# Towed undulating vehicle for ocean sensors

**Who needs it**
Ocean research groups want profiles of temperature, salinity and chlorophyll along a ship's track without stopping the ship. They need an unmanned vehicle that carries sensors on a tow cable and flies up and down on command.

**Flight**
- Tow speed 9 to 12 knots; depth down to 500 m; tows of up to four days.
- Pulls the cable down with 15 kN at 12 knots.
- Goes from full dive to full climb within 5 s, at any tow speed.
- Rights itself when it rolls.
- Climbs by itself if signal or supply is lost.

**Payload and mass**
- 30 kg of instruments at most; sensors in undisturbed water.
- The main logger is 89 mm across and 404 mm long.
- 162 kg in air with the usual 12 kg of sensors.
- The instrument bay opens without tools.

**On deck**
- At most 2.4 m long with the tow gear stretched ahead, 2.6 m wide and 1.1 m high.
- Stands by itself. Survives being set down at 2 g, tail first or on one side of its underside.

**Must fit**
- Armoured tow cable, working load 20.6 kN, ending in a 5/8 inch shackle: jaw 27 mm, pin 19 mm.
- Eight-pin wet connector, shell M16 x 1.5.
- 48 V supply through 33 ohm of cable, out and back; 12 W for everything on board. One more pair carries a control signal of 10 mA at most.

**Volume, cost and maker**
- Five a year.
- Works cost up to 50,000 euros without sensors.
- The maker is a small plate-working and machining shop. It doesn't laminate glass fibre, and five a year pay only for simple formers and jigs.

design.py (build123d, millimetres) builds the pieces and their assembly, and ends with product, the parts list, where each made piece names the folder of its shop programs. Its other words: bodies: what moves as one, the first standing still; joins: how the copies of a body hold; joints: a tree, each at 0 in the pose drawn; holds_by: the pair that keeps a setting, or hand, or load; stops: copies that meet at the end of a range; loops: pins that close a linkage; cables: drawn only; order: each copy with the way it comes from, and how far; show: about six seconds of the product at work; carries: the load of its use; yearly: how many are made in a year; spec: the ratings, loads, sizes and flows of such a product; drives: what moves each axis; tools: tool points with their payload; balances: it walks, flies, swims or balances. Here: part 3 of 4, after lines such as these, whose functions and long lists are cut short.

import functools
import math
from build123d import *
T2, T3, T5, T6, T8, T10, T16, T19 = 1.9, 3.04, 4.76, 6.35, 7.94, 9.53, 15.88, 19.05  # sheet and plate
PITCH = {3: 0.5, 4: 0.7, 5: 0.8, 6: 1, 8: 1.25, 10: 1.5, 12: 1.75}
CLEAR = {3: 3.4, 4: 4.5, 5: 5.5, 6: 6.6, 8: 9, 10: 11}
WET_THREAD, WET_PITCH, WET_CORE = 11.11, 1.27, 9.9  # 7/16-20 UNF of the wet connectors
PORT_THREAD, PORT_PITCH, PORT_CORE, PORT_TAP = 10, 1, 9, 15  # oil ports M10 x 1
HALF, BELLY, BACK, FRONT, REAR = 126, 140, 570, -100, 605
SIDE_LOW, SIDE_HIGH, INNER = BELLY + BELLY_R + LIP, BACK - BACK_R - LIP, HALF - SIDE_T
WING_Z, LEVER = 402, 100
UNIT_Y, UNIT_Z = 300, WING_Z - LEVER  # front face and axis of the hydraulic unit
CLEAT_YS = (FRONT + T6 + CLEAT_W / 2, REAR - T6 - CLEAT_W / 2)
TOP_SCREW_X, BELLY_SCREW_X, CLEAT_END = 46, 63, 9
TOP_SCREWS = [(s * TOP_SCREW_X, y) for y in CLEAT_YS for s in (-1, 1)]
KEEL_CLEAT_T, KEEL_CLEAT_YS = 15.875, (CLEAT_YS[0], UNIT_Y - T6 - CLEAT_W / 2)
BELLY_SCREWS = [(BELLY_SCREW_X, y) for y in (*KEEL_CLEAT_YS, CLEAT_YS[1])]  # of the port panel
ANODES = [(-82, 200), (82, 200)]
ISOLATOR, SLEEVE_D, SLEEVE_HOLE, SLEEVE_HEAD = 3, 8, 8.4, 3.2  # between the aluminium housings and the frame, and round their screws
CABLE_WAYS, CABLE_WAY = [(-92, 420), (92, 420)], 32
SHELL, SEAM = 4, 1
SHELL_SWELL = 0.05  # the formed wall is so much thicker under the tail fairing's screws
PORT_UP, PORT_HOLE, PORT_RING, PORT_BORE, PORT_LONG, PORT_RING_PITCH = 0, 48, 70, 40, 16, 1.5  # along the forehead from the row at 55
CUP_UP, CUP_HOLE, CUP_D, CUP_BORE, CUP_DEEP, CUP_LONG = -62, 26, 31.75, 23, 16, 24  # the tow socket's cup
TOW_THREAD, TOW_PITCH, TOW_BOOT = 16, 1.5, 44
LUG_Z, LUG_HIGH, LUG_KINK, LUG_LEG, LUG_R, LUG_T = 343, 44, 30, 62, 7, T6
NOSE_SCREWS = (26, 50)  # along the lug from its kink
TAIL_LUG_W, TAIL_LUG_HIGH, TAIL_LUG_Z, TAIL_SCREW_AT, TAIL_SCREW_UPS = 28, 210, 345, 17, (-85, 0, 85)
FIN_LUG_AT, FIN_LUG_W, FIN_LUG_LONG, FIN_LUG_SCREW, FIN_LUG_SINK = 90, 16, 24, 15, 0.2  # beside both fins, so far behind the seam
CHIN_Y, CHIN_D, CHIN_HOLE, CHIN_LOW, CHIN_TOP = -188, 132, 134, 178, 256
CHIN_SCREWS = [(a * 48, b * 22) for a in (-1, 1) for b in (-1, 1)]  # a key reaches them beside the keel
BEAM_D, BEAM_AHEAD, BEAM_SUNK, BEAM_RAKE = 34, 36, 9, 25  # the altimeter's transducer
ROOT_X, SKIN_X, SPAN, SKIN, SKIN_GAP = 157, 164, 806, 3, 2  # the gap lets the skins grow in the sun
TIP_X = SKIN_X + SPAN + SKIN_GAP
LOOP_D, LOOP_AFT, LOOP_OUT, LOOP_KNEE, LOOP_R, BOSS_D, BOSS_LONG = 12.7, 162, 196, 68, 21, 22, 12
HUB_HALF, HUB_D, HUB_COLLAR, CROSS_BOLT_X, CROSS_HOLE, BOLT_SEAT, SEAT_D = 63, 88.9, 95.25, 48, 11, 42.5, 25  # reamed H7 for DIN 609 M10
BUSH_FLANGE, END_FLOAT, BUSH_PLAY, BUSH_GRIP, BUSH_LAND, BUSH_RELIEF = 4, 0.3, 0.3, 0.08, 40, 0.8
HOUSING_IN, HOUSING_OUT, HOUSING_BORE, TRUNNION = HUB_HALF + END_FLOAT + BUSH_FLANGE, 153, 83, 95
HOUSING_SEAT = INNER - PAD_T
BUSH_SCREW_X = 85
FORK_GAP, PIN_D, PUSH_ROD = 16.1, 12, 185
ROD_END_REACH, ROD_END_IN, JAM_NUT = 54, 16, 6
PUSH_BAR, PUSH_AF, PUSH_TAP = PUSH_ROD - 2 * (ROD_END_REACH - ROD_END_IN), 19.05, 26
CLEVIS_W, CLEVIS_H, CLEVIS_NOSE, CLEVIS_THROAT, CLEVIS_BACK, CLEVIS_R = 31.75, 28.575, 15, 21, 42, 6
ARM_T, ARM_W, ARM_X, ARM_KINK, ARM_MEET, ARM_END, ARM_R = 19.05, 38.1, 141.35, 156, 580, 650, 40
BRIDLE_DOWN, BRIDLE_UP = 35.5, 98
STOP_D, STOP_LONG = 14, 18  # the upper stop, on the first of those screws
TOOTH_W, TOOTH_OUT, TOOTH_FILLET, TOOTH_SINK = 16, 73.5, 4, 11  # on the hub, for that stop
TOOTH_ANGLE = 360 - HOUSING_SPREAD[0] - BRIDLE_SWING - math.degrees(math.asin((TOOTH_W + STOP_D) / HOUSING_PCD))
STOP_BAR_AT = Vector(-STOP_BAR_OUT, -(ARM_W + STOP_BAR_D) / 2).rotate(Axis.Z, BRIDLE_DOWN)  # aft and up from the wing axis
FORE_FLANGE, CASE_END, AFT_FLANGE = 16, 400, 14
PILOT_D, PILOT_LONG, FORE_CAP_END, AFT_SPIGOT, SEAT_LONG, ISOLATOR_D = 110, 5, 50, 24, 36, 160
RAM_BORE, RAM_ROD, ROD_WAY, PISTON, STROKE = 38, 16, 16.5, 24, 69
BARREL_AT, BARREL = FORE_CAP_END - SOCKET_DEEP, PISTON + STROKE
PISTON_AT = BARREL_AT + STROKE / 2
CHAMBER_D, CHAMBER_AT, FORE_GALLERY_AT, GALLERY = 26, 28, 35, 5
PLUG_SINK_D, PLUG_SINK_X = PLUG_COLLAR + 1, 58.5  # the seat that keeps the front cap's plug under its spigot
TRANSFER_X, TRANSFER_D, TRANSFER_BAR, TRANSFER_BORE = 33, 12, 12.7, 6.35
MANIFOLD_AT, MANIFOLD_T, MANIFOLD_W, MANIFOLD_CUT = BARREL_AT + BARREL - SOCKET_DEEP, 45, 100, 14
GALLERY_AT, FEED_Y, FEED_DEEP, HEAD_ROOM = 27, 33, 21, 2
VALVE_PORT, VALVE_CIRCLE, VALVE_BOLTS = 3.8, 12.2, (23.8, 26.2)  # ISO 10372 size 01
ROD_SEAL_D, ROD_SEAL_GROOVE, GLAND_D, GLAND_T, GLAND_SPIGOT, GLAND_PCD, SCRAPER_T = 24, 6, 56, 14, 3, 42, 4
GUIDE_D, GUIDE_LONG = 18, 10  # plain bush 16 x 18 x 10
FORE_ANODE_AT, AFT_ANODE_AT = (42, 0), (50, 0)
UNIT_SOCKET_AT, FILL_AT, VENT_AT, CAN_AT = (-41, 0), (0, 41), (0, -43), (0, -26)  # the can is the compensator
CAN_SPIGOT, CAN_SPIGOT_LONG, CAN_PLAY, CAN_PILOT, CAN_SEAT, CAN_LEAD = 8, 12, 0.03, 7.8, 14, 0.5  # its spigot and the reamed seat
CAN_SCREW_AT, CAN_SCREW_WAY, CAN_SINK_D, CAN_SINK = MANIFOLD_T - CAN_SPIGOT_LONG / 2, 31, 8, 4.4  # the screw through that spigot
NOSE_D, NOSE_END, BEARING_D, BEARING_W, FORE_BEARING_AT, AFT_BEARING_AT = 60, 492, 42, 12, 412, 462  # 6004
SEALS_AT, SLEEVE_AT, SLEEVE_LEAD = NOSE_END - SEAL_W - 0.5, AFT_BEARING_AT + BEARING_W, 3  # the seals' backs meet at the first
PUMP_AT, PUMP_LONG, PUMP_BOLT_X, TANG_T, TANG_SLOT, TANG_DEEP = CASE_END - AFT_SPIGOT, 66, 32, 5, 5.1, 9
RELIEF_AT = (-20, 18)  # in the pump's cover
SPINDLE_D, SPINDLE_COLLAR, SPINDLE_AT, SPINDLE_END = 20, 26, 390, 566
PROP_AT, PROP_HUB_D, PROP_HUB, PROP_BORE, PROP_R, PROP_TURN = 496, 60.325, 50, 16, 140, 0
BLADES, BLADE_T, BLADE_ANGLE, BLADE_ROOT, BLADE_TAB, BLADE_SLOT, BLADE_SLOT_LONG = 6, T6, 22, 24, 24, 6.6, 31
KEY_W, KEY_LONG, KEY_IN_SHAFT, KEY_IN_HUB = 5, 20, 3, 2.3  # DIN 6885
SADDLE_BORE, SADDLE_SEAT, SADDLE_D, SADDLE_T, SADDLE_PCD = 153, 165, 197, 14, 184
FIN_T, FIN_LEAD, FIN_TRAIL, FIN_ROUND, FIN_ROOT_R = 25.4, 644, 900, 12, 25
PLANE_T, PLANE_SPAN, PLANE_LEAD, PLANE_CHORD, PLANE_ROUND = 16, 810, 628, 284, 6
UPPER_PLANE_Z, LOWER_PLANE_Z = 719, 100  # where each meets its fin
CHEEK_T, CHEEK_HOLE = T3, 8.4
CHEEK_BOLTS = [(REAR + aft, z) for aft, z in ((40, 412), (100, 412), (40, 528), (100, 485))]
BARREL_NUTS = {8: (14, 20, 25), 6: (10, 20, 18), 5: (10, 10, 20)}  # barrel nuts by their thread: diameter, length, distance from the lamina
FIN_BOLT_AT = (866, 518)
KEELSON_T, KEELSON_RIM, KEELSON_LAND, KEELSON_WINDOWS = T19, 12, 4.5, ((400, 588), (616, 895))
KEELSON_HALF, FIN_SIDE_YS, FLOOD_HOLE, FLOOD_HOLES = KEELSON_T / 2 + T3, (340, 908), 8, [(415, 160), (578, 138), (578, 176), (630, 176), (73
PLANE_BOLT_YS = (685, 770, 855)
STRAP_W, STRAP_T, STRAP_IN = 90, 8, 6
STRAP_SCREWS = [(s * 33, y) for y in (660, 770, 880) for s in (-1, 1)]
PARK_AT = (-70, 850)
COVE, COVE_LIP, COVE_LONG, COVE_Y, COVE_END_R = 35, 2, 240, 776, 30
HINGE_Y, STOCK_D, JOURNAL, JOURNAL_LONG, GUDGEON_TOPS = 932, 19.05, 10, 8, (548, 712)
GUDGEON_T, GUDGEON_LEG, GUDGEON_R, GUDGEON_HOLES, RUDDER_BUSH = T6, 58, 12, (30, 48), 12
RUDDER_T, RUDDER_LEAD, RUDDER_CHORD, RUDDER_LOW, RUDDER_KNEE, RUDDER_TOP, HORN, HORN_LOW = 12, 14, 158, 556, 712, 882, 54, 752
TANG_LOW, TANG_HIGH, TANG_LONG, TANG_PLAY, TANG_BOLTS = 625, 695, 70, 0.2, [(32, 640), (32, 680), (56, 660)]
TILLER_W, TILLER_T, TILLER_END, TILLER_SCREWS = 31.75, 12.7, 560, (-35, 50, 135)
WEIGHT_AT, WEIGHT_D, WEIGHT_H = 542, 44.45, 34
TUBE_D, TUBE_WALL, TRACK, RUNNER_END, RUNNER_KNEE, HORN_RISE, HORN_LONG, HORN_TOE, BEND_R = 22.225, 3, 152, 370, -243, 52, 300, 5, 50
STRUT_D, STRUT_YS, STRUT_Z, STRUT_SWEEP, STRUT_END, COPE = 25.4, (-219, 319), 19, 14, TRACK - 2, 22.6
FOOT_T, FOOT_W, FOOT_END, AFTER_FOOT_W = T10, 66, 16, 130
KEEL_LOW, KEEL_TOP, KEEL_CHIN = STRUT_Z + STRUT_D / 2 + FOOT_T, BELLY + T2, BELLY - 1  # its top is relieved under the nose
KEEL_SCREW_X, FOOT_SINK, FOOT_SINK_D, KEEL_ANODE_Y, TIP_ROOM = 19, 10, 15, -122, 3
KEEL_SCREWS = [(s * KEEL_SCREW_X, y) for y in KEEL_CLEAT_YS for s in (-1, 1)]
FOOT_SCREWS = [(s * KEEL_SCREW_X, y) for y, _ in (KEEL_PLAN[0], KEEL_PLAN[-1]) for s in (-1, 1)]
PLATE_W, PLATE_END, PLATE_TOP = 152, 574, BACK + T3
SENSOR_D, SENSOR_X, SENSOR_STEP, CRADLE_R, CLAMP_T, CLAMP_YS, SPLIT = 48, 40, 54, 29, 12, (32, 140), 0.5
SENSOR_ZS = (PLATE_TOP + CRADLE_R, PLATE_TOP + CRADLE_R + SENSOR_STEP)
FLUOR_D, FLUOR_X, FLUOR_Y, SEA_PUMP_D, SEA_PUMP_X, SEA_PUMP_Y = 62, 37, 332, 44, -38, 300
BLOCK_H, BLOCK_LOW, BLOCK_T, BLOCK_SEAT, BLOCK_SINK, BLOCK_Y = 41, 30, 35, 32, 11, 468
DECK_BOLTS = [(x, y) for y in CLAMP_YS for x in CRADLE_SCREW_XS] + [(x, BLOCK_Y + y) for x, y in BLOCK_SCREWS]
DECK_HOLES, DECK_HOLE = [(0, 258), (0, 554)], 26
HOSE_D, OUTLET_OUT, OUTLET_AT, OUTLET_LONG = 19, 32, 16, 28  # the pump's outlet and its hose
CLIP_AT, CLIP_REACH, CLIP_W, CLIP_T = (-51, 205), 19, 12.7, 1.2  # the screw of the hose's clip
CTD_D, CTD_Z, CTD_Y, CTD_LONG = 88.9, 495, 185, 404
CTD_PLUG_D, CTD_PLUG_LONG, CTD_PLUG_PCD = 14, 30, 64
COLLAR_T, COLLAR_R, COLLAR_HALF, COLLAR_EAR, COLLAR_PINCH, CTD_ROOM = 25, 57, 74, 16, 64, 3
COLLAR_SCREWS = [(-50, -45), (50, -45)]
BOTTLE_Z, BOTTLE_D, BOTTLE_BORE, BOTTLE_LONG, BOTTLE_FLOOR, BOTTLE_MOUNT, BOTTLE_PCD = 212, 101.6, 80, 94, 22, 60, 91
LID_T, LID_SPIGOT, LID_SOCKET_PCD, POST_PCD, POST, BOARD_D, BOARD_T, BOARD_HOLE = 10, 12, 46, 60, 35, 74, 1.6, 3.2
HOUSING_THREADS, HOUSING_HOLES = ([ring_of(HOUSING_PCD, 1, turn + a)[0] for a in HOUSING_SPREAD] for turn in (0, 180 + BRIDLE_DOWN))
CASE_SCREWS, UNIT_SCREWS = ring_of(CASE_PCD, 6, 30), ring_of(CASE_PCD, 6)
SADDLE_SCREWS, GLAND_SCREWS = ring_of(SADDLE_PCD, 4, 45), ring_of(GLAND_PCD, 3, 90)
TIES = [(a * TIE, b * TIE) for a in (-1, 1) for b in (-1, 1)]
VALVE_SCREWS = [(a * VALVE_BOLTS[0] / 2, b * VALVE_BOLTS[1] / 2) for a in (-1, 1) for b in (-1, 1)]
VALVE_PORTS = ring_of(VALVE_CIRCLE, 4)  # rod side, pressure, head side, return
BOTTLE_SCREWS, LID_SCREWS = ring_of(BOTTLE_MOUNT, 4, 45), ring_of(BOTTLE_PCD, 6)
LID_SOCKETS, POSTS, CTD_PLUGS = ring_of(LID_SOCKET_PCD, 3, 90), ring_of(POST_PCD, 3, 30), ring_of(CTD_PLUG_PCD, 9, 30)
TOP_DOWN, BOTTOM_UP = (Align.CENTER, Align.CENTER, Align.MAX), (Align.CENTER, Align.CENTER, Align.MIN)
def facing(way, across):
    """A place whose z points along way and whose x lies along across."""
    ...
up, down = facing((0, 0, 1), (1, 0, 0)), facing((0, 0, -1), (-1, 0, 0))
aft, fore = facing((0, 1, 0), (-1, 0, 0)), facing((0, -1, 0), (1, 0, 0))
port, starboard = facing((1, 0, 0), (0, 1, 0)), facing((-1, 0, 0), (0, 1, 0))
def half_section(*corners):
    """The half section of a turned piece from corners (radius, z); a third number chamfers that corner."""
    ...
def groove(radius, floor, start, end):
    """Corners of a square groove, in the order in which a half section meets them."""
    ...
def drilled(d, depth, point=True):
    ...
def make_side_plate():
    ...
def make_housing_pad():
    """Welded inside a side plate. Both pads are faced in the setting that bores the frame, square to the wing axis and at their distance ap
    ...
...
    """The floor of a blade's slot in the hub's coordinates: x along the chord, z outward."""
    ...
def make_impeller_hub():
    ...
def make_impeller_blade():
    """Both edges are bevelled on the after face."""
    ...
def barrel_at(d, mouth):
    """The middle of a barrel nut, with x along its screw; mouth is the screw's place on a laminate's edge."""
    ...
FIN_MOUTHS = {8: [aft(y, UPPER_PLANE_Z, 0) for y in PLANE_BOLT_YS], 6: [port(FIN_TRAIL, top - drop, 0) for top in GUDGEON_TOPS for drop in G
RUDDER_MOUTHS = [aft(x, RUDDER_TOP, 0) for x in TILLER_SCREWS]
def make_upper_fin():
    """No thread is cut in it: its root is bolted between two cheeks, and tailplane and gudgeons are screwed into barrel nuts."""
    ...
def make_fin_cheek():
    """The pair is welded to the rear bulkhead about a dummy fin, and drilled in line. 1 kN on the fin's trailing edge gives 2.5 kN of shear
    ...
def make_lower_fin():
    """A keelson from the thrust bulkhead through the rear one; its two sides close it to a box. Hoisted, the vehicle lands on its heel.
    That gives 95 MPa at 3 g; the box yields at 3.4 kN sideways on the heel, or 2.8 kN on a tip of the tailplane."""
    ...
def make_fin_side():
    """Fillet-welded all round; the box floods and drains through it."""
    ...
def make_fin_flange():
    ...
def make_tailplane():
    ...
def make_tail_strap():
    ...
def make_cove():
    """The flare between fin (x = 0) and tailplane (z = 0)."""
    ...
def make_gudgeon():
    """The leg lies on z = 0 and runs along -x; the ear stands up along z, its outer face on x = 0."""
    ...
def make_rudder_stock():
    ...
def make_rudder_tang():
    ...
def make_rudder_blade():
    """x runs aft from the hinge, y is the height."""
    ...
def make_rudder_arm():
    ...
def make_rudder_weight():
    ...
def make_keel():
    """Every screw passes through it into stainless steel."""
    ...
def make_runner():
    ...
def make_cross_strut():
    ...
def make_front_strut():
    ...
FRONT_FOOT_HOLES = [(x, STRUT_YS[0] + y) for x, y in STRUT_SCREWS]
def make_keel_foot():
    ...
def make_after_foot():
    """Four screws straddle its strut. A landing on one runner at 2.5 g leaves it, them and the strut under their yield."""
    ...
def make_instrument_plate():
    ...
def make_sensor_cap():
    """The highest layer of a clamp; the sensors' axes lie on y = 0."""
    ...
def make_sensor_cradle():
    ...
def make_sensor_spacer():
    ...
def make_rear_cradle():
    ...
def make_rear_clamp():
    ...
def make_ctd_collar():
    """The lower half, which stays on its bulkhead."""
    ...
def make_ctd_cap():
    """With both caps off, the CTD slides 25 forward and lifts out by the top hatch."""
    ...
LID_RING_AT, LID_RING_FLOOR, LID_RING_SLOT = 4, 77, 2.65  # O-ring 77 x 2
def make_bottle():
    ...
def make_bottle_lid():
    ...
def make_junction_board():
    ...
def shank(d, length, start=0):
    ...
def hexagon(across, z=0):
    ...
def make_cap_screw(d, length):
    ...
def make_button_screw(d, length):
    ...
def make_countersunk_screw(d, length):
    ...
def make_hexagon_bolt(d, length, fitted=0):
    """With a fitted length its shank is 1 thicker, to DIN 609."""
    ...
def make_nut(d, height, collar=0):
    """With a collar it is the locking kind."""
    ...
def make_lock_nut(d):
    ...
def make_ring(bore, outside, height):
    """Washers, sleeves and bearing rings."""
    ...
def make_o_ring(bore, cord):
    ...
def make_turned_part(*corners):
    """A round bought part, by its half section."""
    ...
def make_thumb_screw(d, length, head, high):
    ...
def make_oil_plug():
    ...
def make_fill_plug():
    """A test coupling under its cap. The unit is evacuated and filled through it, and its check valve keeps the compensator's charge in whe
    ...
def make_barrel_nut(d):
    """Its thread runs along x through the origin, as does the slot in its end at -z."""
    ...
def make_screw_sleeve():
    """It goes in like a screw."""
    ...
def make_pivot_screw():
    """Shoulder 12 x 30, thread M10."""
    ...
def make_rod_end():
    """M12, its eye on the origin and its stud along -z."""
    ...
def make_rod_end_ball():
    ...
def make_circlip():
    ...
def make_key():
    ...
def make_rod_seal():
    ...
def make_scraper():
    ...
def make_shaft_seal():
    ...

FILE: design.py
def make_rudder_bush():
    return make_turned_part((JOURNAL / 2, 1), (9, 1), (9, 0), (RUDDER_BUSH / 2, 0), (RUDDER_BUSH / 2, -6, 0.4), (JOURNAL / 2, -6))


def make_grommet(hole, wall):
    bore, lip = hole / 2 - 3, hole / 2 + 3
    return make_turned_part((bore, -2.5, 1), (lip, -2.5, 1), *groove(lip, hole / 2, 0, wall), (lip, wall + 2.5, 1), (bore, wall + 2.5, 1))


def make_standoff():
    with BuildPart() as post:
        extrude(hexagon(5.5), POST)
        Cylinder(1.5, 6, align=TOP_DOWN)
        with Locations((0, 0, POST)):
            drilled(3, 8, point=False)
    return post.part


# ---- units and sensors as sold
def make_piston_pump():
    """Its mounting face is z = 0; it draws from the case through a strainer and delivers at the front, where the relief valve tees off."""
    with BuildPart() as pump:
        with BuildSketch():
            RectangleRounded(80, 64, 14)
        extrude(amount=-PUMP_LONG)
        Cylinder(BEARING_D / 2 - 0.03, 5, align=BOTTOM_UP)
        with Locations(up(0, 20, -PUMP_LONG)):
            Cylinder(8, 14, align=TOP_DOWN)
        with Locations(fore(0, -32, -PUMP_LONG / 2)):
            Cylinder(14, 18, align=BOTTOM_UP)
        with Locations((0, 0, 5)):
            drilled(12.1, 45, point=False)
        with Locations(down(*RELIEF_AT, -PUMP_LONG)):
            drilled(PORT_THREAD, PORT_TAP, point=False)
        with Locations((-PUMP_BOLT_X, 0), (PUMP_BOLT_X, 0)):
            Hole(CLEAR[6] / 2)
    return pump.part


def make_pump_shaft():
    with BuildPart() as shaft:
        start = SPINDLE_AT - PUMP_AT - 0.5
        revolve(half_section((0, -39.9), (6, -39.9), (6, start + 8), (0, start + 8)), Axis.Z)
        with Locations(*[(0, s * (TANG_T / 2 + 3), start) for s in (-1, 1)]):
            Box(12, 6, 8, align=BOTTOM_UP, mode=Mode.SUBTRACT)
    return shaft.part


VALVE_FOOT = 14


def make_servo_valve():
    with BuildPart() as valve:
        with BuildSketch():
            RectangleRounded(44, 36, 3)
        extrude(amount=VALVE_FOOT)
        with BuildSketch(Plane.XY.offset(VALVE_FOOT)):
            RectangleRounded(40, 17, 6)
            RectangleRounded(15, 32, 6)
        extrude(amount=25)
        with Locations(*VALVE_SCREWS):
            Hole(CLEAR[4] / 2)
        with Locations(*[down(x, y, 0) for x, y in VALVE_PORTS]):
            drilled(VALVE_PORT, 4, point=False)
    return valve.part


@functools.cache
def make_screw_in(thread, reach, across, hex_high, d, high):
    """A part that is screwed into a port by its hexagon: relief valve, filter, wet socket."""
    with BuildPart() as unit:
        revolve(half_section((0, high), (d / 2, high, 1), (d / 2, 1), (thread / 2, 1), *shank(thread, reach)), Axis.Z)
        extrude(hexagon(across), hex_high)
    return unit.part


SOCKET_REACH, SOCKET_HEX, SOCKET_HIGH, SOCKET_D, PLUG_LONG = 13, 11, 26, 15.5, 46


def make_wet_socket():
    return make_screw_in(WET_THREAD, SOCKET_REACH, 19, SOCKET_HEX, SOCKET_D, SOCKET_HIGH)


def make_tow_socket():
    """Its back is moulded onto its cable. The tow cable's tail, tied along a bridle arm, screws onto the end of its thread."""
    reach = CUP_LONG - 1
    with BuildPart() as socket:
        revolve(half_section((0, TOW_BOOT), (4.3, TOW_BOOT), (TOW_THREAD / 2, TOW_BOOT / 2), *shank(TOW_THREAD, reach)[1:]), Axis.Z)
        extrude(hexagon(19), 8)
        with Locations(down(0, 0, -reach)):
            drilled(9, 8, point=False)
    return socket.part


def make_wet_plug():
    grip = SOCKET_HIGH - SOCKET_HEX
    return make_turned_part((SOCKET_D / 2, 0), (10.5, 0, 1), (10.5, 26, 2), (7.5, 26), (5, PLUG_LONG), (0, PLUG_LONG), (0, grip), (SOCKET_D / 2, grip))


CAN_STEM, CAN_D, CAN_LONG, CAN_TAIL, BARB_LONG, VENT_HEX = 44, 70, 92, -28, 14, 5


def make_compensator():
    """It stands in the oil on its stem. The sea comes in behind its diaphragm by the hose tail, and a spring there keeps the oil 0.25 to 0.45 bar over the sea.
    The stem's spigot is pushed straight into the manifold, where a cross screw holds it with the tail away from the valve."""
    end = CAN_STEM + CAN_LONG
    with BuildPart() as can:
        revolve(half_section((0, end), (CAN_D / 2, end, 3), (CAN_D / 2, CAN_STEM, 3), (6, CAN_STEM), (6, 0), *shank(CAN_SPIGOT - CAN_PLAY, CAN_SPIGOT_LONG)), Axis.Z)
        with Locations(fore(0, 0, -CAN_SPIGOT_LONG / 2)):
            Hole(4 / 2)
        with Locations((0, CAN_TAIL, CAN_STEM)):
            Cylinder(2.4, BARB_LONG, align=TOP_DOWN)
    return can.part


def make_vent_tail():
    with BuildPart() as tail:
        extrude(hexagon(14), VENT_HEX)
        revolve(half_section((0, VENT_HEX + BARB_LONG), (2.4, VENT_HEX + BARB_LONG, 0.5), (2.4, 1), (PORT_THREAD / 2, 1), *shank(PORT_THREAD, 8)), Axis.Z)
        Hole(2.5 / 2)
    return tail.part


def make_anode():
    return make_turned_part((CLEAR[8] / 2, 0), (26, 0), (24, 14, 3), (CLEAR[8] / 2, 14))


def make_housing_anode():
    return make_turned_part((0, 50), (8, 50, 2), (8, 0), *shank(8, 10))


def boot(radius, start, end):
    """Corners of a sensor's moulded plug, which tapers to its lead as a bend relief."""
    return (radius, (start + end) / 2), (3.3, end), (0, end)


def make_altimeter():
    """Its underside is z = 0. The transducer is raked forward, as the vehicle dives nose down, and its beam passes ahead of keel, foot and strut."""
    high = CHIN_TOP - CHIN_LOW
    with BuildPart() as unit:
        revolve(half_section((0, 0), (CHIN_D / 2, 0, 1.5), (CHIN_D / 2, 34, 2), (CHIN_D / 2 - 6, 34), (CHIN_D / 2 - 6, 42), (CHIN_D / 2 - 2, 42, 1), (CHIN_D / 2 - 2, high, 1), (10, high), *boot(10, high, high + 30)), Axis.Z)
        with Locations(*[down(x, y, 0) for x, y in CHIN_SCREWS]):
            drilled(CLEAR[6], high, point=False)
            drilled(11, 7, point=False)
        with Locations(Location((0, -BEAM_AHEAD, BEAM_SUNK), (-BEAM_RAKE, 0, 0))):
            drilled(BEAM_D, BEAM_D, point=False)
    return unit.part


OPTIC_LONG = 62

def make_optical_sensor():
    """Its hood screws onto the port ring and clamps the nose."""
    return make_turned_part((PORT_HOLE / 2, 0), (29, 0), (29, -OPTIC_LONG + 18, 2), (8, -OPTIC_LONG + 18), *boot(8, 18 - OPTIC_LONG, -OPTIC_LONG), (0, -12), (9, -14), (12, -20), (PORT_HOLE / 2, -20))


def make_ctd():
    with BuildPart() as unit:
        revolve(half_section((0, 0), (CTD_D / 2, 0, 2), (CTD_D / 2, CTD_LONG, 2), (0, CTD_LONG)), Axis.Z)
        with Locations((0, 0), *CTD_PLUGS):
            add(make_turned_part((0, 0), (CTD_PLUG_D / 2, 0), *boot(CTD_PLUG_D / 2, 0, -CTD_PLUG_LONG)))
    return unit.part


TEMPERATURE_Y, CELL_Y, STACK_END = 4, -38, 192
DUCT_D, DUCT_BORE, DUCT_BARB, PROBE_END, INTAKE_AT = 8, 5, 12, -34, -20  # the hoses of the pumped path, and the way through its parts
CELL_INLET, CELL_MOUTH, CELL_OUTLET = (-36, -5), 50, (-13, 7)


def barb():
    Cylinder(DUCT_D / 2 - 0.5, DUCT_BARB, align=BOTTOM_UP)


def make_temperature_sensor():
    """The sea comes into its duct from outboard, passes the probe, and leaves at the tip."""
    end = STACK_END - TEMPERATURE_Y
    with BuildPart() as unit:
        revolve(half_section((DUCT_BORE / 2, PROBE_END), (8, PROBE_END, 1), (8, -12), (13, -12, 2), (13, 0), (SENSOR_D / 2, 0, 3), (SENSOR_D / 2, end, 3), (8, end), *boot(8, end, end + 24),
                             (0, INTAKE_AT + 4), (DUCT_BORE / 2, INTAKE_AT + 4)), Axis.Z)
        with Locations(starboard(-8, 0, INTAKE_AT)):
            drilled(DUCT_BORE - 1, 8, point=False)
    return unit.part


def make_conductivity_sensor():
    """The cell's guard stands out toward -x, inboard. The cell's mouth lies in the guard's window, its outlet beside the plug."""
    end = STACK_END - CELL_Y
    inlet, outlet, turn = Vector(*CELL_INLET), Vector(*CELL_OUTLET), CELL_MOUTH + 6
    with BuildPart() as unit:
        revolve(half_section((0, 0), (9, 1.5), (18, 7), (SENSOR_D / 2, 18), (SENSOR_D / 2, end, 3), (8, end), *boot(8, end, end + 24)), Axis.Z)
        with Locations((-30, 0, 20)):
            Box(36, 40, 42, align=BOTTOM_UP)
        with BuildSketch(Plane.XY.offset(20)):
            Polygon((-43, -13), (-25, -13), (-39, 13), (-43, 13), align=None)
        extrude(amount=CELL_MOUTH - 20, mode=Mode.SUBTRACT)
        with Locations(down(*CELL_INLET, CELL_MOUTH), up(*CELL_OUTLET, end)):
            barb()
        with Locations(down(*CELL_INLET, CELL_MOUTH - DUCT_BARB)):
            drilled(DUCT_BORE, turn - CELL_MOUTH + DUCT_BARB + 3, point=False)
        with Locations(up(*CELL_OUTLET, end + DUCT_BARB)):
            drilled(DUCT_BORE, end + DUCT_BARB - turn + 3, point=False)
        with Locations(facing(outlet - inlet, (0, 0, 1))(*CELL_OUTLET, turn)):
            drilled(DUCT_BORE - 1, (outlet - inlet).length, point=False)
    return unit.part


FLUOR_LONG, SEA_PUMP_LONG, INLET_D, INLET_LONG, PUMP_BAND_AT = 168, 196, 14, 24, 110


def make_fluorometer():
    with BuildPart() as unit:
        revolve(half_section((0, 10), (13, 10), (14, 0), (FLUOR_D / 2 - 2, 0, 2), (FLUOR_D / 2 - 2, 72), (FLUOR_D / 2 + 5, 72, 1.5), (FLUOR_D / 2 + 5, 88, 1.5), (FLUOR_D / 2, 88),
                             (FLUOR_D / 2, FLUOR_LONG, 2), (8, FLUOR_LONG), *boot(8, FLUOR_LONG, FLUOR_LONG + 16)), Axis.Z)
        with Locations((0, -FLUOR_D / 2, -18)):  # the capped port under its face
            Cylinder(6.5, 32, align=BOTTOM_UP)
    return unit.part


def make_sea_pump():
    with BuildPart() as unit:
        revolve(half_section((4, -INLET_LONG), (INLET_D / 2, -INLET_LONG), (INLET_D / 2, 0), (SEA_PUMP_D / 2, 0, 4), *groove(SEA_PUMP_D / 2, SEA_PUMP_D / 2 + 1, PUMP_BAND_AT - 6, PUMP_BAND_AT + 6),
                             (SEA_PUMP_D / 2, SEA_PUMP_LONG, 2), (7, SEA_PUMP_LONG), *boot(7, SEA_PUMP_LONG, SEA_PUMP_LONG + 16), (0, OUTLET_AT + 6), (4, OUTLET_AT + 6)), Axis.Z)
        with Locations(port(0, SEA_PUMP_D / 2 + 4, PUMP_BAND_AT)):  # the screw of its band
            Cylinder(5, 26)
        with Locations(port(8, 0, OUTLET_AT)):
            Cylinder(8, OUTLET_OUT + 1, align=BOTTOM_UP)
        with Locations((OUTLET_OUT, 0, OUTLET_AT)):
            Cylinder(6.5, OUTLET_LONG, align=TOP_DOWN)
        with Locations(port(OUTLET_OUT + 5, 0, OUTLET_AT)):
            drilled(7, OUTLET_OUT + 5, point=False)
        with Locations(down(OUTLET_OUT, 0, OUTLET_AT - OUTLET_LONG)):
            drilled(9, OUTLET_LONG + 5, point=False)
    return unit.part


TEE_ON, TEE_AHEAD, TEE_UP, TEE_R, TEE_BARBS = 14, 6, 22, 7, (0, -24)


def make_pump_tee():
    """It screws onto the pump's inlet, which ends on z = 0, and takes the hose of each cell. The cap on its riser bleeds the air."""
    with BuildPart() as tee:
        with Locations((0, 0, TEE_ON)):
            Cylinder(10, TEE_ON + TEE_AHEAD + 10, align=TOP_DOWN)
        with Locations(aft(0, 0, -TEE_AHEAD)):
            Cylinder(TEE_R - 1, TEE_UP + 15, align=BOTTOM_UP)
        with Locations(starboard(9, TEE_UP, -TEE_AHEAD)):
            Cylinder(TEE_R, 18 - TEE_BARBS[1], align=BOTTOM_UP)
        with Locations(*[down(x, TEE_UP, 2 - TEE_AHEAD - TEE_R) for x in TEE_BARBS]):
            barb()
        with Locations((0, 0, TEE_ON)):
            drilled(INLET_D, TEE_ON, point=False)
            drilled(8, TEE_ON + TEE_AHEAD + 4, point=False)
        with Locations(aft(0, TEE_UP + 4, -TEE_AHEAD)):
            drilled(7, TEE_UP + 4, point=False)
        with Locations(starboard(TEE_BARBS[1] - 4, TEE_UP, -TEE_AHEAD)):
            drilled(6, 4 - TEE_BARBS[1], point=False)
        with Locations(*[up(x, TEE_UP, -TEE_AHEAD) for x in TEE_BARBS]):
            drilled(DUCT_BORE, TEE_R + DUCT_BARB, point=False)
    return tee.part


def make_hose_clip():
    """Its screw stands on the origin; the hose runs along y, on the side of -x."""
    with BuildPart() as clip:
        with BuildSketch(Plane.XZ):
            with Locations((CLIP_W / 2, 0)):
                Rectangle(CLIP_REACH + CLIP_W / 2, 2 * CLIP_T, align=(Align.MAX, Align.MIN))
            with Locations((-CLIP_REACH, HOSE_D / 2 + CLIP_T + 0.5)):
                Circle(HOSE_D / 2 + CLIP_T)
                Circle(HOSE_D / 2, mode=Mode.SUBTRACT)
        extrude(amount=CLIP_W / 2, both=True)
        Hole(CLEAR[6] / 2)
    return clip.part


def make_parked_plug():
    with BuildPart() as plug:
        with Locations(port(0, 0, 12)):
            Cylinder(9, 46)
        Cylinder(8, 12, align=BOTTOM_UP)
        Cylinder(3, 12, align=TOP_DOWN)
    return plug.part


# ---- places
UNIT = aft(0, UNIT_Y, UNIT_Z)
PROP = UNIT * Rotation(0, 0, PROP_TURN)
NOSE, TAIL = fore(0, FRONT, 0), aft(0, REAR, 0)
WINGS = [Location((0, 0, WING_Z)), Location((0, 0, WING_Z), (0, 180, 0))]
BRIDLE_WAY = Vector(0, -math.cos(math.radians(BRIDLE_DOWN)), -math.sin(math.radians(BRIDLE_DOWN)))
ARMS = [facing(BRIDLE_WAY.cross(Vector(s, 0, 0)), BRIDLE_WAY)(0, 0, WING_Z) for s in (1, -1)]
YOKES = [facing((-1, 0, 0), BRIDLE_WAY)(s * ARM_X, 0, WING_Z) for s in (1, -1)]
TEETH = [place * Rotation(0, 0, TOOTH_ANGLE) * port(TOOTH_OUT, 0, 0) for place in YOKES]
PLANES = [up(0, 0, UPPER_PLANE_Z), down(0, 0, LOWER_PLANE_Z)]
RUDDER = Location((0, HINGE_Y, 0))
BOTTLE = aft(0, FRONT + T6 + ISOLATOR, BOTTLE_Z)
LID = BOTTLE * Location((0, 0, BOTTLE_LONG))
COLLARS = [aft(0, UNIT_Y, CTD_Z), aft(0, REAR - T6 - COLLAR_T, CTD_Z)]
FOOT_Z = KEEL_LOW - FOOT_T
CUP = NOSE * on_forehead(CUP_UP)
BLOCK_Z = PLATE_TOP + BLOCK_H
SIDES = [(1, port), (-1, starboard)]
HOUSINGS = [way(0, 0, WING_Z) * Rotation(0, 0, s * (180 + BRIDLE_DOWN)) for s, way in SIDES]
BUSH_PINS = [place * starboard(-TRUNNION / 2, 0, BUSH_SCREW_X) for place in HOUSINGS]
FIN, VANE = port(0, 0, 0), RUDDER * fore(0, 0, 0)
ISOLATED = [*(BOTTLE * down(x, y, -ISOLATOR - T6) for x, y in BOTTLE_SCREWS), *(UNIT * down(x, y, -T6) for x, y in UNIT_SCREWS)]
CELLS = [aft(-SENSOR_X, CELL_Y, z) for z in SENSOR_ZS]
TEE = aft(SEA_PUMP_X, SEA_PUMP_Y - INLET_LONG, BLOCK_Z)
SHAFT = port(0, 0, WING_Z) * Rotation(0, 0, 90)
SOCKETS = [UNIT * down(*UNIT_SOCKET_AT, -PILOT_LONG), *[LID * up(x, y, LID_T) for x, y in LID_SOCKETS]]
PIVOTS = [(0, FORK_GAP / 2 + T8), (PUSH_ROD, CLEVIS_W / 2)]
STOP_HOLE, *PLAIN_HOLES = HOUSING_HOLES
BELLY_PLACES = [(s * x, y) for s in (1, -1) for x, y in BELLY_SCREWS]
BAR_AT = ROD_END_REACH - ROD_END_IN


def each(piece, places):
    return [place * piece for place in places]


if __name__ == "__main__":
    assembly = Compound(children=[
        *each(make_side_plate(), [port(INNER, 0, WING_Z), port(-HALF, 0, WING_Z)]),  # Side plate
        *each(make_housing_pad(), [port(HOUSING_SEAT, 0, WING_Z), port(-INNER, 0, WING_Z)]),  # Housing pad
        fore(0, FRONT + T6, 0) * make_front_bulkhead(),  # Front bulkhead-1
        fore(0, UNIT_Y, 0) * make_thrust_bulkhead(),  # Thrust bulkhead-1
        fore(0, REAR, 0) * make_rear_bulkhead(),  # Rear bulkhead-1
        *each(make_top_cleat(), [up(0, y, BACK - T2) for y in CLEAT_YS]),  # Top cleat
        *each(make_belly_cleat(), [down(s * BELLY_SCREW_X, CLEAT_YS[1], KEEL_TOP) for s in (1, -1)]),  # Belly cleat
        *each(make_keel_cleat(), [down(0, y, KEEL_TOP) for y in KEEL_CLEAT_YS]),  # Keel cleat
        port(0, STOP_BAR_AT.X, WING_Z + STOP_BAR_AT.Y) * make_stop_bar(),  # Stop bar-1
        FIN * make_lower_fin(),  # Lower fin-1
        *each(make_fin_side(), [port(KEELSON_T / 2, 0, 0), port(-KEELSON_HALF, 0, 0)]),  # Fin side
        *each(make_fin_cheek(), [port(FIN_T / 2, 0, 0), port(-FIN_T / 2 - CHEEK_T, 0, 0)]),  # Fin cheek
        up(0, 0, LOWER_PLANE_Z) * make_fin_flange(),  # Fin flange-1
        *each(make_nose_lug(), [facing((-s, 0, 0), (0, -1, 0))(s * (on_cheek(1, 0) * Location((0, 0, -SHELL))).position.X, FRONT - LUG_KINK, LUG_Z) for s in (1, -1)]),  # Nose lug
        *each(make_tail_lug(), [TAIL * on_flank(s, 0) * Location((s * TAIL_SCREW_AT, 0, -SHELL - LUG_T), (0, 0, 90 + 90 * s)) for s in (-1, 1)]),  # Tail lug
        *each(make_fin_lug(), [TAIL * beside_fin(s, rise) * up(0, 0, -SHELL - FIN_LUG_SINK - LUG_T) for s in (-1, 1) for rise in (1, -1)]),  # Fin lug
        up(0, CHIN_Y, CHIN_TOP) * make_chin_shelf(),  # Chin shelf-1
        aft(0, REAR - T6 - SADDLE_T, UNIT_Z) * make_saddle_ring(),  # Saddle ring-1
        *each(make_cap_screw(5, 20), [aft(x, REAR, UNIT_Z + z) for x, z in SADDLE_SCREWS]),  # Saddle screw
        *each(make_anode(), [*(fore(x, UNIT_Y - T6, z) for x, z in ANODES), down(0, KEEL_ANODE_Y, FOOT_Z)]),  # Anode
        *each(make_cap_screw(8, 35), [fore(x, UNIT_Y - T6 - 14, z) for x, z in ANODES]),  # Anode screw
        *each(make_lock_nut(8), [aft(x, UNIT_Y, z) for x, z in ANODES]),  # Anode nut
        *each(make_grommet(CABLE_WAY, T6), [fore(x, UNIT_Y, z) for x, z in CABLE_WAYS]),  # Grommet

        BOTTLE * make_bottle(),  # Bottle-1
        LID * make_bottle_lid(),  # Bottle lid-1
        LID * Location((0, 0, -LID_RING_AT - LID_RING_SLOT / 2)) * make_o_ring(77, 2),  # Lid O-ring-1
        *each(make_cap_screw(4, 20), [LID * up(x, y, LID_T) for x, y in LID_SCREWS]),  # Lid screw
        *each(make_standoff(), [LID * down(x, y, -LID_SPIGOT) for x, y in POSTS]),  # Standoff
        LID * Location((0, 0, -LID_SPIGOT - POST - BOARD_T)) * make_junction_board(),  # Junction board-1
        *each(make_cap_screw(3, 8), [LID * down(x, y, -LID_SPIGOT - POST - BOARD_T) for x, y in POSTS]),  # Board screw
        LID * up(0, 0, LID_T) * make_housing_anode(),  # Bottle anode-1
        aft(0, FRONT + T6, BOTTLE_Z) * make_bottle_isolator(),  # Bottle isolator-1
        UNIT * make_unit_isolator(),  # Unit isolator-1
        *each(make_screw_sleeve(), ISOLATED),  # Screw sleeve
        *each(make_cap_screw(6, 25), [place * up(0, 0, SLEEVE_HEAD) for place in ISOLATED[:4]]),  # Bottle screw
        *each(make_wet_socket(), SOCKETS),  # Wet socket
        *each(make_wet_plug(), [place * Location((0, 0, SOCKET_HEX)) for place in SOCKETS]),  # Wet plug

        UNIT * make_front_cap(),  # Front cap-1
        UNIT * make_unit_case(),  # Unit case-1
        UNIT * make_rear_cap(),  # Rear cap-1
        *each(make_o_ring(123, 3), [UNIT * up(0, 0, z + RING_SLOT / 2) for z in (CASE_RING_AT, AFT_RING_AT)]),  # Case O-ring
        *each(make_cap_screw(5, 30), [UNIT * way(x, y, z) for way, z in ((down, ISOLATOR), (up, CASE_END + AFT_FLANGE)) for x, y in CASE_SCREWS]),  # Case screw
        *each(make_cap_screw(6, 25), [place * up(0, 0, SLEEVE_HEAD) for place in ISOLATED[4:]]),  # Unit screw
        *each(make_housing_anode(), [UNIT * down(*FORE_ANODE_AT, -PILOT_LONG), UNIT * up(*AFT_ANODE_AT, CASE_END + AFT_FLANGE)]),  # Unit anode
        UNIT * up(0, 0, GLAND_SPIGOT - PILOT_LONG) * make_rod_seal(),  # Rod seal-1
        UNIT * up(0, 0, -PILOT_LONG - GLAND_T) * make_gland(),  # Gland-1
        UNIT * up(0, 0, SCRAPER_T - PILOT_LONG - GLAND_T) * make_ring(RAM_ROD + 0.03, GUIDE_D, GUIDE_LONG),  # Rod guide-1
        UNIT * up(0, 0, -PILOT_LONG - GLAND_T) * make_scraper(),  # Scraper-1
        *each(make_cap_screw(5, 25), [UNIT * down(x, y, -PILOT_LONG - GLAND_T) for x, y in GLAND_SCREWS]),  # Gland screw
        UNIT * down(*FILL_AT, -PILOT_LONG) * make_fill_plug(),  # Fill plug-1
        UNIT * up(*VENT_AT, FORE_CAP_END) * make_vent_tail(),  # Vent tail-1
        UNIT * up(*CAN_AT, MANIFOLD_AT + MANIFOLD_T) * make_compensator(),  # Compensator-1
        UNIT * fore(CAN_AT[0], CAN_SINK - MANIFOLD_W / 2, MANIFOLD_AT + CAN_SCREW_AT) * make_cap_screw(4, 25),  # Compensator screw-1
        UNIT * up(0, 0, BARREL_AT) * make_ram_barrel(),  # Ram barrel-1
        *each(make_o_ring(43, 2), [UNIT * up(0, 0, BARREL_AT + BARREL / 2 + s * (BARREL / 2 - BARREL_RING_AT - BARREL_RING_SLOT / 2)) for s in (-1, 1)]),  # Barrel O-ring
        UNIT * up(TRANSFER_X, 0, BARREL_AT) * make_transfer_tube(),  # Transfer tube-1
        *each(make_o_ring(9.5, 1.5), [UNIT * up(TRANSFER_X, 0, BARREL_AT + BARREL / 2 + s * (BARREL / 2 - BARREL_RING_AT - TRANSFER_RING_SLOT / 2)) for s in (-1, 1)]),  # Transfer O-ring
        UNIT * up(0, 0, MANIFOLD_AT) * make_manifold(),  # Manifold-1
        *each(make_cap_screw(6, 130), [UNIT * up(x, y, MANIFOLD_AT + MANIFOLD_T) for x, y in TIES]),  # Tie bolt
        *each(make_oil_plug(), [UNIT * port(PLUG_SINK_X, 0, FORE_GALLERY_AT), UNIT * port(MANIFOLD_W / 2, 0, MANIFOLD_AT + GALLERY_AT), UNIT * aft(0, MANIFOLD_W / 2, MANIFOLD_AT + GALLERY_AT)]),  # Oil plug
        UNIT * up(0, 0, MANIFOLD_AT + MANIFOLD_T) * make_servo_valve(),  # Servo valve-1
        *each(make_cap_screw(4, 25), [UNIT * up(x, y, MANIFOLD_AT + MANIFOLD_T + VALVE_FOOT) for x, y in VALVE_SCREWS]),  # Valve screw
        UNIT * down(*RELIEF_AT, PUMP_AT - PUMP_LONG) * make_screw_in(PORT_THREAD, 10, 14, 10, 13, 42),  # Relief valve-1
        UNIT * up(0, FEED_Y, MANIFOLD_AT + MANIFOLD_T) * make_screw_in(PORT_THREAD, 10, 19, 10, 18, 58),  # Oil filter-1
        UNIT * up(0, 0, PUMP_AT) * make_piston_pump(),  # Piston pump-1
        *each(make_cap_screw(6, 80), [UNIT * down(s * PUMP_BOLT_X, 0, PUMP_AT - PUMP_LONG) for s in (-1, 1)]),  # Pump screw
        *each(make_ring(27.1, BEARING_D, BEARING_W), [UNIT * up(0, 0, z) for z in (FORE_BEARING_AT, AFT_BEARING_AT)]),  # Bearing outer ring
        UNIT * up(0, 0, FORE_BEARING_AT - 1.8) * make_circlip(),  # Circlip-1
        *each(make_shaft_seal(), [UNIT * way(0, 0, SEALS_AT) for way in (down, up)]),  # Shaft seal

        PROP * make_impeller_shaft(),  # Impeller shaft-1
        PROP * up(0, 0, PUMP_AT) * make_pump_shaft(),  # Pump shaft-1
        *each(make_ring(SPINDLE_D, 27, BEARING_W), [UNIT * up(0, 0, z) for z in (FORE_BEARING_AT, AFT_BEARING_AT)]),  # Bearing inner ring
        PROP * make_seal_sleeve(),  # Seal sleeve-1
        PROP * up(0, 0, SLEEVE_RING_AT + SLEEVE_RING_SLOT / 2) * make_o_ring(17.5, 1.5),  # Sleeve O-ring-1
        PROP * port(PROP_BORE / 2 - KEY_IN_SHAFT, 0, KEY_AT) * make_key(),  # Key-1
        PROP * up(0, 0, PROP_AT) * make_impeller_hub(),  # Impeller hub-1
        *each(make_impeller_blade(), [PROP * up(0, 0, PROP_AT) * blade_seat(k) * aft(0, -BLADE_T / 2, -BLADE_ROOT) for k in range(BLADES)]),  # Impeller blade
        PROP * up(0, 0, PROP_AT + PROP_HUB) * make_ring(13, 24, 2.5),  # Impeller washer-1
        PROP * up(0, 0, PROP_AT + PROP_HUB + 2.5) * make_lock_nut(12),  # Impeller nut-1

        UNIT * make_piston_rod(),  # Piston rod-1
        UNIT * up(0, 0, PISTON_AT) * make_piston(),  # Piston-1
        UNIT * up(0, 0, PISTON_AT + PISTON / 2) * make_o_ring(33, 3),  # Piston O-ring-1
        aft(0, PUSH_ROD, UNIT_Z) * Rotation(0, 0, 90) * make_clevis(),  # Clevis-1
        aft(0, BAR_AT, UNIT_Z) * make_push_rod(),  # Push rod-1
        *each(make_rod_end(), [way(0, y, UNIT_Z) * Rotation(0, 0, 90) for way, y in ((fore, 0), (aft, PUSH_ROD))]),  # Rod end
        *each(make_rod_end_ball(), [Location((0, y, UNIT_Z), (0, 0, 90)) for y in (0, PUSH_ROD)]),  # Rod end ball
        *each(make_nut(12, JAM_NUT), [fore(0, BAR_AT, UNIT_Z), aft(0, BAR_AT + PUSH_BAR, UNIT_Z)]),  # Jam nut
        *each(make_pivot_screw(), [port(x, y, UNIT_Z) for y, x in PIVOTS]),  # Pivot screw
        *each(make_ring(10.5, 20, 2), [starboard(-x, y, UNIT_Z) for y, x in PIVOTS]),  # Pivot washer
        *each(make_lock_nut(10), [starboard(-x - 2, y, UNIT_Z) for y, x in PIVOTS]),  # Pivot nut

        *each(make_bush_housing(), HOUSINGS),  # Bush housing
        *each(make_shaft_bush(), [place * up(0, 0, HOUSING_IN - BUSH_FLANGE) for place in HOUSINGS]),  # Shaft bush
        *each(make_button_screw(5, 8), BUSH_PINS),  # Shaft bush screw
        *each(make_button_screw(8, 20), [way(s * HALF, y, WING_Z + z) for s, way in SIDES for y, z in PLAIN_HOLES]),  # Housing screw
        *each(make_ring(8.4, STOP_D, STOP_LONG), [way(s * HALF, STOP_HOLE[0], WING_Z + STOP_HOLE[1]) for s, way in SIDES]),  # Stop sleeve
        *each(make_button_screw(8, 35), [way(s * (HALF + STOP_LONG), STOP_HOLE[0], WING_Z + STOP_HOLE[1]) for s, way in SIDES]),  # Stop screw
        *each(make_bridle_arm(), ARMS),  # Bridle arm
        *each(make_bridle_hub(), YOKES),  # Bridle hub
        *each(make_bridle_bush(), [facing((s, 0, 0), -TEETH[0].z_axis.direction)(s * (ARM_X - BRIDLE_BUSH_PIN), 0, WING_Z) for s in (1, -1)]),  # Bridle bush
        *each(make_button_screw(5, 25), TEETH),  # Bridle bush screw
        *each(make_bridle_shim(), [way(s * HALF, 0, WING_Z) for s, way in SIDES]),  # Bridle shim

        SHAFT * make_cross_shaft(),  # Cross shaft-1
        SHAFT * make_lever_hub(),  # Lever hub-1
        *each(make_lever_cheek(), [port(x, 0, WING_Z) * Rotation(0, 0, -90) for x in (FORK_GAP / 2, -FORK_GAP / 2 - T8)]),  # Lever cheek
        *each(make_hexagon_bolt(10, 105, 2 * BOLT_SEAT), [aft(s * CROSS_BOLT_X, BOLT_SEAT, WING_Z) for s in (1, -1)]),  # Wing bolt
        *each(make_ring(10.5, 20, 2), [fore(s * CROSS_BOLT_X, -BOLT_SEAT, WING_Z) for s in (1, -1)]),  # Wing washer
        *each(make_lock_nut(10), [fore(s * CROSS_BOLT_X, -BOLT_SEAT - 2, WING_Z) for s in (1, -1)]),  # Wing nut
        *each(make_wing_stub(), [wing * port(0, 0, 0) for wing in WINGS]),  # Wing stub
        *each(make_root_plate(), [wing * port(ROOT_X, 0, 0) for wing in WINGS]),  # Root plate
        *each(make_wing_spar(), [wing * SPAR_PLACE for wing in WINGS]),  # Wing spar
        *each(make_tip_gusset(), [wing * GUSSET_PLACE for wing in WINGS]),  # Tip gusset
        *each(make_tip_plate(), [wing * port(TIP_X, 0, 0) for wing in WINGS]),  # Tip plate

        *each(make_ring(LOOP_D + 0.3, BOSS_D, BOSS_LONG), [wing * port(TIP_X + T5, 0, 0) for wing in WINGS]),  # Loop boss
        *each(make_tip_loop(), [wing * up(TIP_X, 0, 0) for wing in WINGS]),  # Tip loop
        *each(make_fore_core(), WINGS),  # Fore core
        *each(make_aft_core(), WINGS),  # Aft core
        *each(make_wing_filler(), WINGS),  # Wing filler
        *each(make_wing_skin(), [wing * up(SKIN_X, 0, 0) for wing in WINGS]),  # Wing skin
        *each(make_mirror_skin(), [wing * Location((SKIN_X, 0, 0), (180, 0, 0)) for wing in WINGS]),  # Mirror skin

        NOSE * make_nose(),  # Nose-1
        NOSE * on_forehead(PORT_UP) * make_port_ring(),  # Port ring-1
        NOSE * on_forehead(PORT_UP) * up(0, 0, -SHELL) * make_optical_sensor(),  # Optical sensor-1
        CUP * make_socket_cup(),  # Socket cup-1
        CUP * down(0, 0, -CUP_LONG) * make_tow_socket(),  # Tow socket-1
        *each(make_button_screw(5, 10), [NOSE * on_cheek(s, along) for s in (1, -1) for along in NOSE_SCREWS]),  # Nose screw
        up(0, CHIN_Y, CHIN_LOW) * make_altimeter(),  # Altimeter-1
        *each(make_cap_screw(6, 80), [down(x, CHIN_Y + y, CHIN_LOW + 7) for x, y in CHIN_SCREWS]),  # Altimeter screw
        TAIL * make_port_fairing(),  # Port fairing-1
        TAIL * make_starboard_fairing(),  # Starboard fairing-1
        *each(make_button_screw(5, 10), [TAIL * place * up(0, 0, SHELL_SWELL) for s in (-1, 1) for place in fairing_screws(s)]),  # Fairing screw

        FIN * make_upper_fin(),  # Upper fin-1
        *each(make_cap_screw(8, 45), [port(FIN_T / 2 + CHEEK_T, y, z) for y, z in CHEEK_BOLTS]),  # Fin screw
        *each(make_lock_nut(8), [starboard(-FIN_T / 2 - CHEEK_T, y, z) for y, z in CHEEK_BOLTS]),  # Cheek nut
        *each(make_barrel_nut(8), [FIN * barrel_at(8, mouth) for mouth in FIN_MOUTHS[8]]),  # Tailplane barrel nut
        *each(make_barrel_nut(6), [FIN * barrel_at(6, mouth) for mouth in FIN_MOUTHS[6]]),  # Gudgeon barrel nut
        starboard(-FIN_T / 2, *FIN_BOLT_AT) * make_hexagon_bolt(6, 60),  # Fin bolt-1
        port(FIN_T / 2, *FIN_BOLT_AT) * make_lock_nut(6),  # Fin nut-1
        *each(make_tailplane(), PLANES),  # Tailplane
        *each(make_tail_strap(), [plane * up(0, 0, PLANE_T) for plane in PLANES]),  # Tail strap
        *each(make_countersunk_screw(5, 20), [plane * up(x, y, PLANE_T + STRAP_T) for plane in PLANES for x, y in STRAP_SCREWS]),  # Strap screw
        *each(make_countersunk_screw(8, 60), [PLANES[0] * up(0, y, PLANE_T + STRAP_T) for y in PLANE_BOLT_YS]),  # Tailplane screw
        *each(make_countersunk_screw(8, 35), [PLANES[1] * up(0, y, PLANE_T + STRAP_T) for y in PLANE_BOLT_YS]),  # Flange screw
        *each(make_cove(), [PLANES[0] * facing((0, 0, -1), (s, 0, 0))(s * FIN_T / 2, COVE_Y, 0) for s in (1, -1)]),  # Cove
        PLANES[0] * up(*PARK_AT, PLANE_T) * make_parked_plug(),  # Parked plug-1
        *each(make_gudgeon(), [facing((0, 1, 0), (0, 0, 1))(0, FIN_TRAIL, top) for top in GUDGEON_TOPS]),  # Gudgeon
        *each(make_cap_screw(6, 30), [aft(0, FIN_TRAIL + GUDGEON_T, top - drop) for top in GUDGEON_TOPS for drop in GUDGEON_HOLES]),  # Gudgeon screw
        *each(make_rudder_bush(), [up(0, HINGE_Y, GUDGEON_TOPS[0]), down(0, HINGE_Y, GUDGEON_TOPS[1] - GUDGEON_T)]),  # Rudder bush
        RUDDER * make_rudder_stock(),  # Rudder stock-1
        RUDDER * fore(0, RUDDER_T / 2 + T3, 0) * make_rudder_tang(),  # Rudder tang-1
        VANE * make_rudder_blade(),  # Rudder blade-1
        *each(make_barrel_nut(5), [VANE * barrel_at(5, mouth) for mouth in RUDDER_MOUTHS]),  # Arm barrel nut
        *each(make_button_screw(6, 25), [RUDDER * fore(x, -RUDDER_T / 2, z) for x, z in TANG_BOLTS]),  # Tang screw
        *each(make_lock_nut(6), [RUDDER * aft(x, RUDDER_T / 2 + T3, z) for x, z in TANG_BOLTS]),  # Tang nut
        RUDDER * up(0, 0, RUDDER_TOP) * make_rudder_arm(),  # Rudder arm-1
        *each(make_countersunk_screw(5, 40), [RUDDER * up(x, 0, RUDDER_TOP + TILLER_T) for x in TILLER_SCREWS]),  # Arm screw
        RUDDER * up(WEIGHT_AT, 0, RUDDER_TOP + TILLER_T) * make_rudder_weight(),  # Rudder weight-1
        RUDDER * down(WEIGHT_AT, 0, RUDDER_TOP) * make_button_screw(8, 25),  # Weight screw-1

        *each(make_ctd_collar(), COLLARS),  # CTD collar
        *each(make_cap_screw(6, 25), [COLLARS[0] * down(x, y, -T6) for x, y in COLLAR_SCREWS] + [COLLARS[1] * up(x, y, COLLAR_T + T6) for x, y in COLLAR_SCREWS]),  # Collar screw
        *each(make_ctd_cap(), COLLARS),  # CTD cap
        *each(make_cap_screw(6, 35), [collar * aft(s * COLLAR_PINCH, COLLAR_EAR, COLLAR_T / 2) for collar in COLLARS for s in (-1, 1)]),  # Pinch screw
        aft(0, CTD_Y, CTD_Z) * make_ctd(),  # CTD-1

        up(0, 0, BELLY) * make_belly_panel(),  # Belly panel-1
        up(0, 0, BELLY) * make_mirror_panel(),  # Mirror panel-1
        *each(make_thumb_screw(6, 14, 16, 14), [down(x, y, BELLY) for x, y in BELLY_PLACES]),  # Belly screw
        up(0, 0, 0) * make_keel(),  # Keel-1
        *each(make_cap_screw(10, 130), [down(x, y, FOOT_Z) for x, y in KEEL_SCREWS]),  # Keel screw
        up(0, 0, FOOT_Z) * make_keel_foot(),  # Keel foot-1
        up(0, 0, FOOT_Z) * make_after_foot(),  # After foot-1
        *each(make_cap_screw(8, 100), [up(x, y, KEEL_TOP - FOOT_SINK) for x, y in FOOT_SCREWS]),  # Foot screw
        down(0, KEEL_ANODE_Y, FOOT_Z - 14) * make_ring(8.4, 16, 1.6),  # Anode washer-1
        down(0, KEEL_ANODE_Y, FOOT_Z - 14 - 1.6) * make_cap_screw(8, 25),  # Keel anode screw-1
        up(0, STRUT_YS[0], STRUT_Z) * make_front_strut(),  # Front strut-1
        *each(make_cap_screw(8, 20), [up(x, y, KEEL_LOW) for x, y in FRONT_FOOT_HOLES]),  # Strut screw
        up(0, STRUT_YS[1], STRUT_Z) * make_cross_strut(),  # Cross strut-1
        *each(make_runner(), [Location((s * TRACK, 0, TUBE_D / 2), (0, -s * HORN_TOE, 0)) for s in (1, -1)]),  # Runner

        down(0, 0, BACK) * make_top_panel(),  # Top panel-1
        down(0, 0, BACK + T2) * make_panel_band(),  # Panel band-1
        up(0, 0, BACK) * make_instrument_plate(),  # Instrument plate-1
        *each(make_thumb_screw(5, 14, 13, 10), [up(x, y, PLATE_TOP if y < PLATE_END else BACK) for x, y in TOP_SCREWS]),  # Top screw
        *each(make_grommet(DECK_HOLE, T2 + T3), [up(x, y, BACK - T2) for x, y in DECK_HOLES]),  # Deck grommet
        *each(make_sensor_cradle(), [fore(0, y, SENSOR_ZS[0]) * Rotation(180, 0, 0) for y in CLAMP_YS]),  # Sensor cradle
        *each(make_sensor_cap(), [fore(0, y, SENSOR_ZS[1]) for y in CLAMP_YS]),  # Sensor cap
        *each(make_sensor_spacer(), [fore(0, y, sum(SENSOR_ZS) / 2) for y in CLAMP_YS]),  # Sensor spacer
        fore(0, BLOCK_Y, BLOCK_Z) * Rotation(180, 0, 0) * make_rear_cradle(),  # Rear cradle-1
        fore(0, BLOCK_Y, BLOCK_Z) * make_rear_clamp(),  # Rear clamp-1
        *each(make_cap_screw(6, 50), [way(0, y, z) for way, z in ((down, PLATE_TOP), (up, SENSOR_ZS[1] + CRADLE_R)) for y in CLAMP_YS]),  # Stack screw
        *each(make_cap_screw(6, 50), [up(x, y, BLOCK_Z + BLOCK_SEAT) for x, y in DECK_BOLTS[-2:]]),  # Clamp screw
        *each(make_cap_screw(6, 20), [down(x, y, BACK - T2) for x, y in DECK_BOLTS]),  # Cradle screw
        *each(make_temperature_sensor(), [aft(SENSOR_X, TEMPERATURE_Y, z) for z in SENSOR_ZS]),  # Temperature sensor
        *each(make_conductivity_sensor(), CELLS),  # Conductivity sensor
        aft(FLUOR_X, FLUOR_Y, BLOCK_Z) * make_fluorometer(),  # Fluorometer-1
        aft(SEA_PUMP_X, SEA_PUMP_Y, BLOCK_Z) * make_sea_pump(),  # Sea pump-1
        TEE * make_pump_tee(),  # Pump tee-1
        up(*CLIP_AT, PLATE_TOP) * make_hose_clip(),  # Hose clip-1
        up(*CLIP_AT, PLATE_TOP + 2 * CLIP_T) * make_button_screw(6, 16),  # Clip screw-1
        down(*CLIP_AT, BACK - T2) * make_lock_nut(6),  # Clip nut-1
    ])


# ---- the product
def made(material, finish, *names, **more):
    return {name: {"folder": name.lower().replace(" ", "_"), "material": material, "finish": finish, **more} for name in names}


def screws(kind, *names):
    return {name: {"bought": kind, "material": STAINLESS, "finish": "stainless steel"} for name in names}


def unit(kind, material, finish, grams, *threads):
    return {"bought": kind, "material": material, "finish": finish, "grams": grams, **({"threads": list(threads)} if threads else {})}


def thread(male, d, pitch, start, end, at=(0, 0)):
    return {"male": male, "d": d, "pitch": pitch, "from": [*at, start], "to": [*at, end]}


def o_ring(size):
    return {"bought": f"ORING {size}", "material": "rubber NBR", "finish": "black rubber"}


def barrel_nut(d, grams):
    across, long, _ = BARREL_NUTS[d]
    return unit(f"cross dowel barrel nut M{d}, {across} x {long}, slotted, A4", STAINLESS, "stainless steel", grams,
                {"male": False, "d": d, "pitch": PITCH[d], "from": [across / 2, 0, 0], "to": [-across / 2, 0, 0]})


def copies(name, *numbers):
    """copies("Pin", 4) is Pin-1 to Pin-4; copies("Pin", 3, 4) is Pin-3 and Pin-4."""
    return [f"{name}-{k}" for k in range(numbers[0] if len(numbers) > 1 else 1, numbers[-1] + 1)]


def put(names, way, travel, **more):
    return {"put": [names] if isinstance(names, str) else names, "from": list(way), "travel": travel, **more}


def led(names, *path):
    """Put in by several straight moves, listed from its place outward."""
    return {"put": [names] if isinstance(names, str) else names, "path": [list(move) for move in path]}


def first(*names):
    return {"put": list(names)}


def stretched(*names):
    return {"put": list(names), "in_place": "opened"}


def group(name, *steps):
    return {"group": name, "steps": list(steps)}


def way_of(place):
    return list(place.z_axis.direction)


STAINLESS, ALUMINIUM, ACETAL, LAMINATE, FOAM = "stainless steel 316", "aluminium 6061-T6", "acetal (POM)", "phenolic laminate", "foam"
YELLOW = "#f2c200"
UP, DOWN, AFT, FORE, PORT, STARBOARD = (0, 0, 1), (0, 0, -1), (0, 1, 0), (0, -1, 0), (1, 0, 0), (-1, 0, 0)
CORES = ("Fore core", "Aft core")
WING_PIECES = ("Wing stub", "Root plate", "Wing spar", "Tip gusset", "Tip plate", "Loop boss", "Tip loop", *CORES, "Wing filler", "Wing skin", "Mirror skin")
PUMP = "low-speed axial piston pump, 3.15 cm3 a turn, 140 bar from 100 rpm, tang shaft, with suction strainer and a second pressure port M10x1"
ROD_END = "rod end M12, male, right-hand, bore 12, 19 kN, stainless, PTFE lined"

PIECES = {
    **made(STAINLESS, "stainless steel", "Side plate", "Front bulkhead", "Thrust bulkhead", "Rear bulkhead", "Top cleat", "Belly cleat", "Keel cleat", "Stop bar", "Nose lug", "Tail lug", "Chin shelf",
           "Lower fin", "Fin flange", "Top panel", "Panel band", "Belly panel", "Mirror panel", "Instrument plate", "Bush housing", "Cross shaft", "Lever hub", "Lever cheek", "Push rod", "Bridle arm",
           "Bridle hub", "Wing stub", "Root plate", "Wing spar", "Tip gusset", "Tip plate", "Tip loop", "Ram barrel", "Transfer tube", "Impeller shaft", "Impeller hub", "Impeller blade", "Gudgeon",
           "Rudder stock", "Rudder tang", "Rudder weight", "Keel foot", "After foot", "Front strut", "Cross strut", "Runner", "Port ring", "Socket cup", "Housing pad", "Bridle shim", "Fin side", "Fin cheek", "Fin lug"),
    **made(STAINLESS, "chrome", "Seal sleeve"),
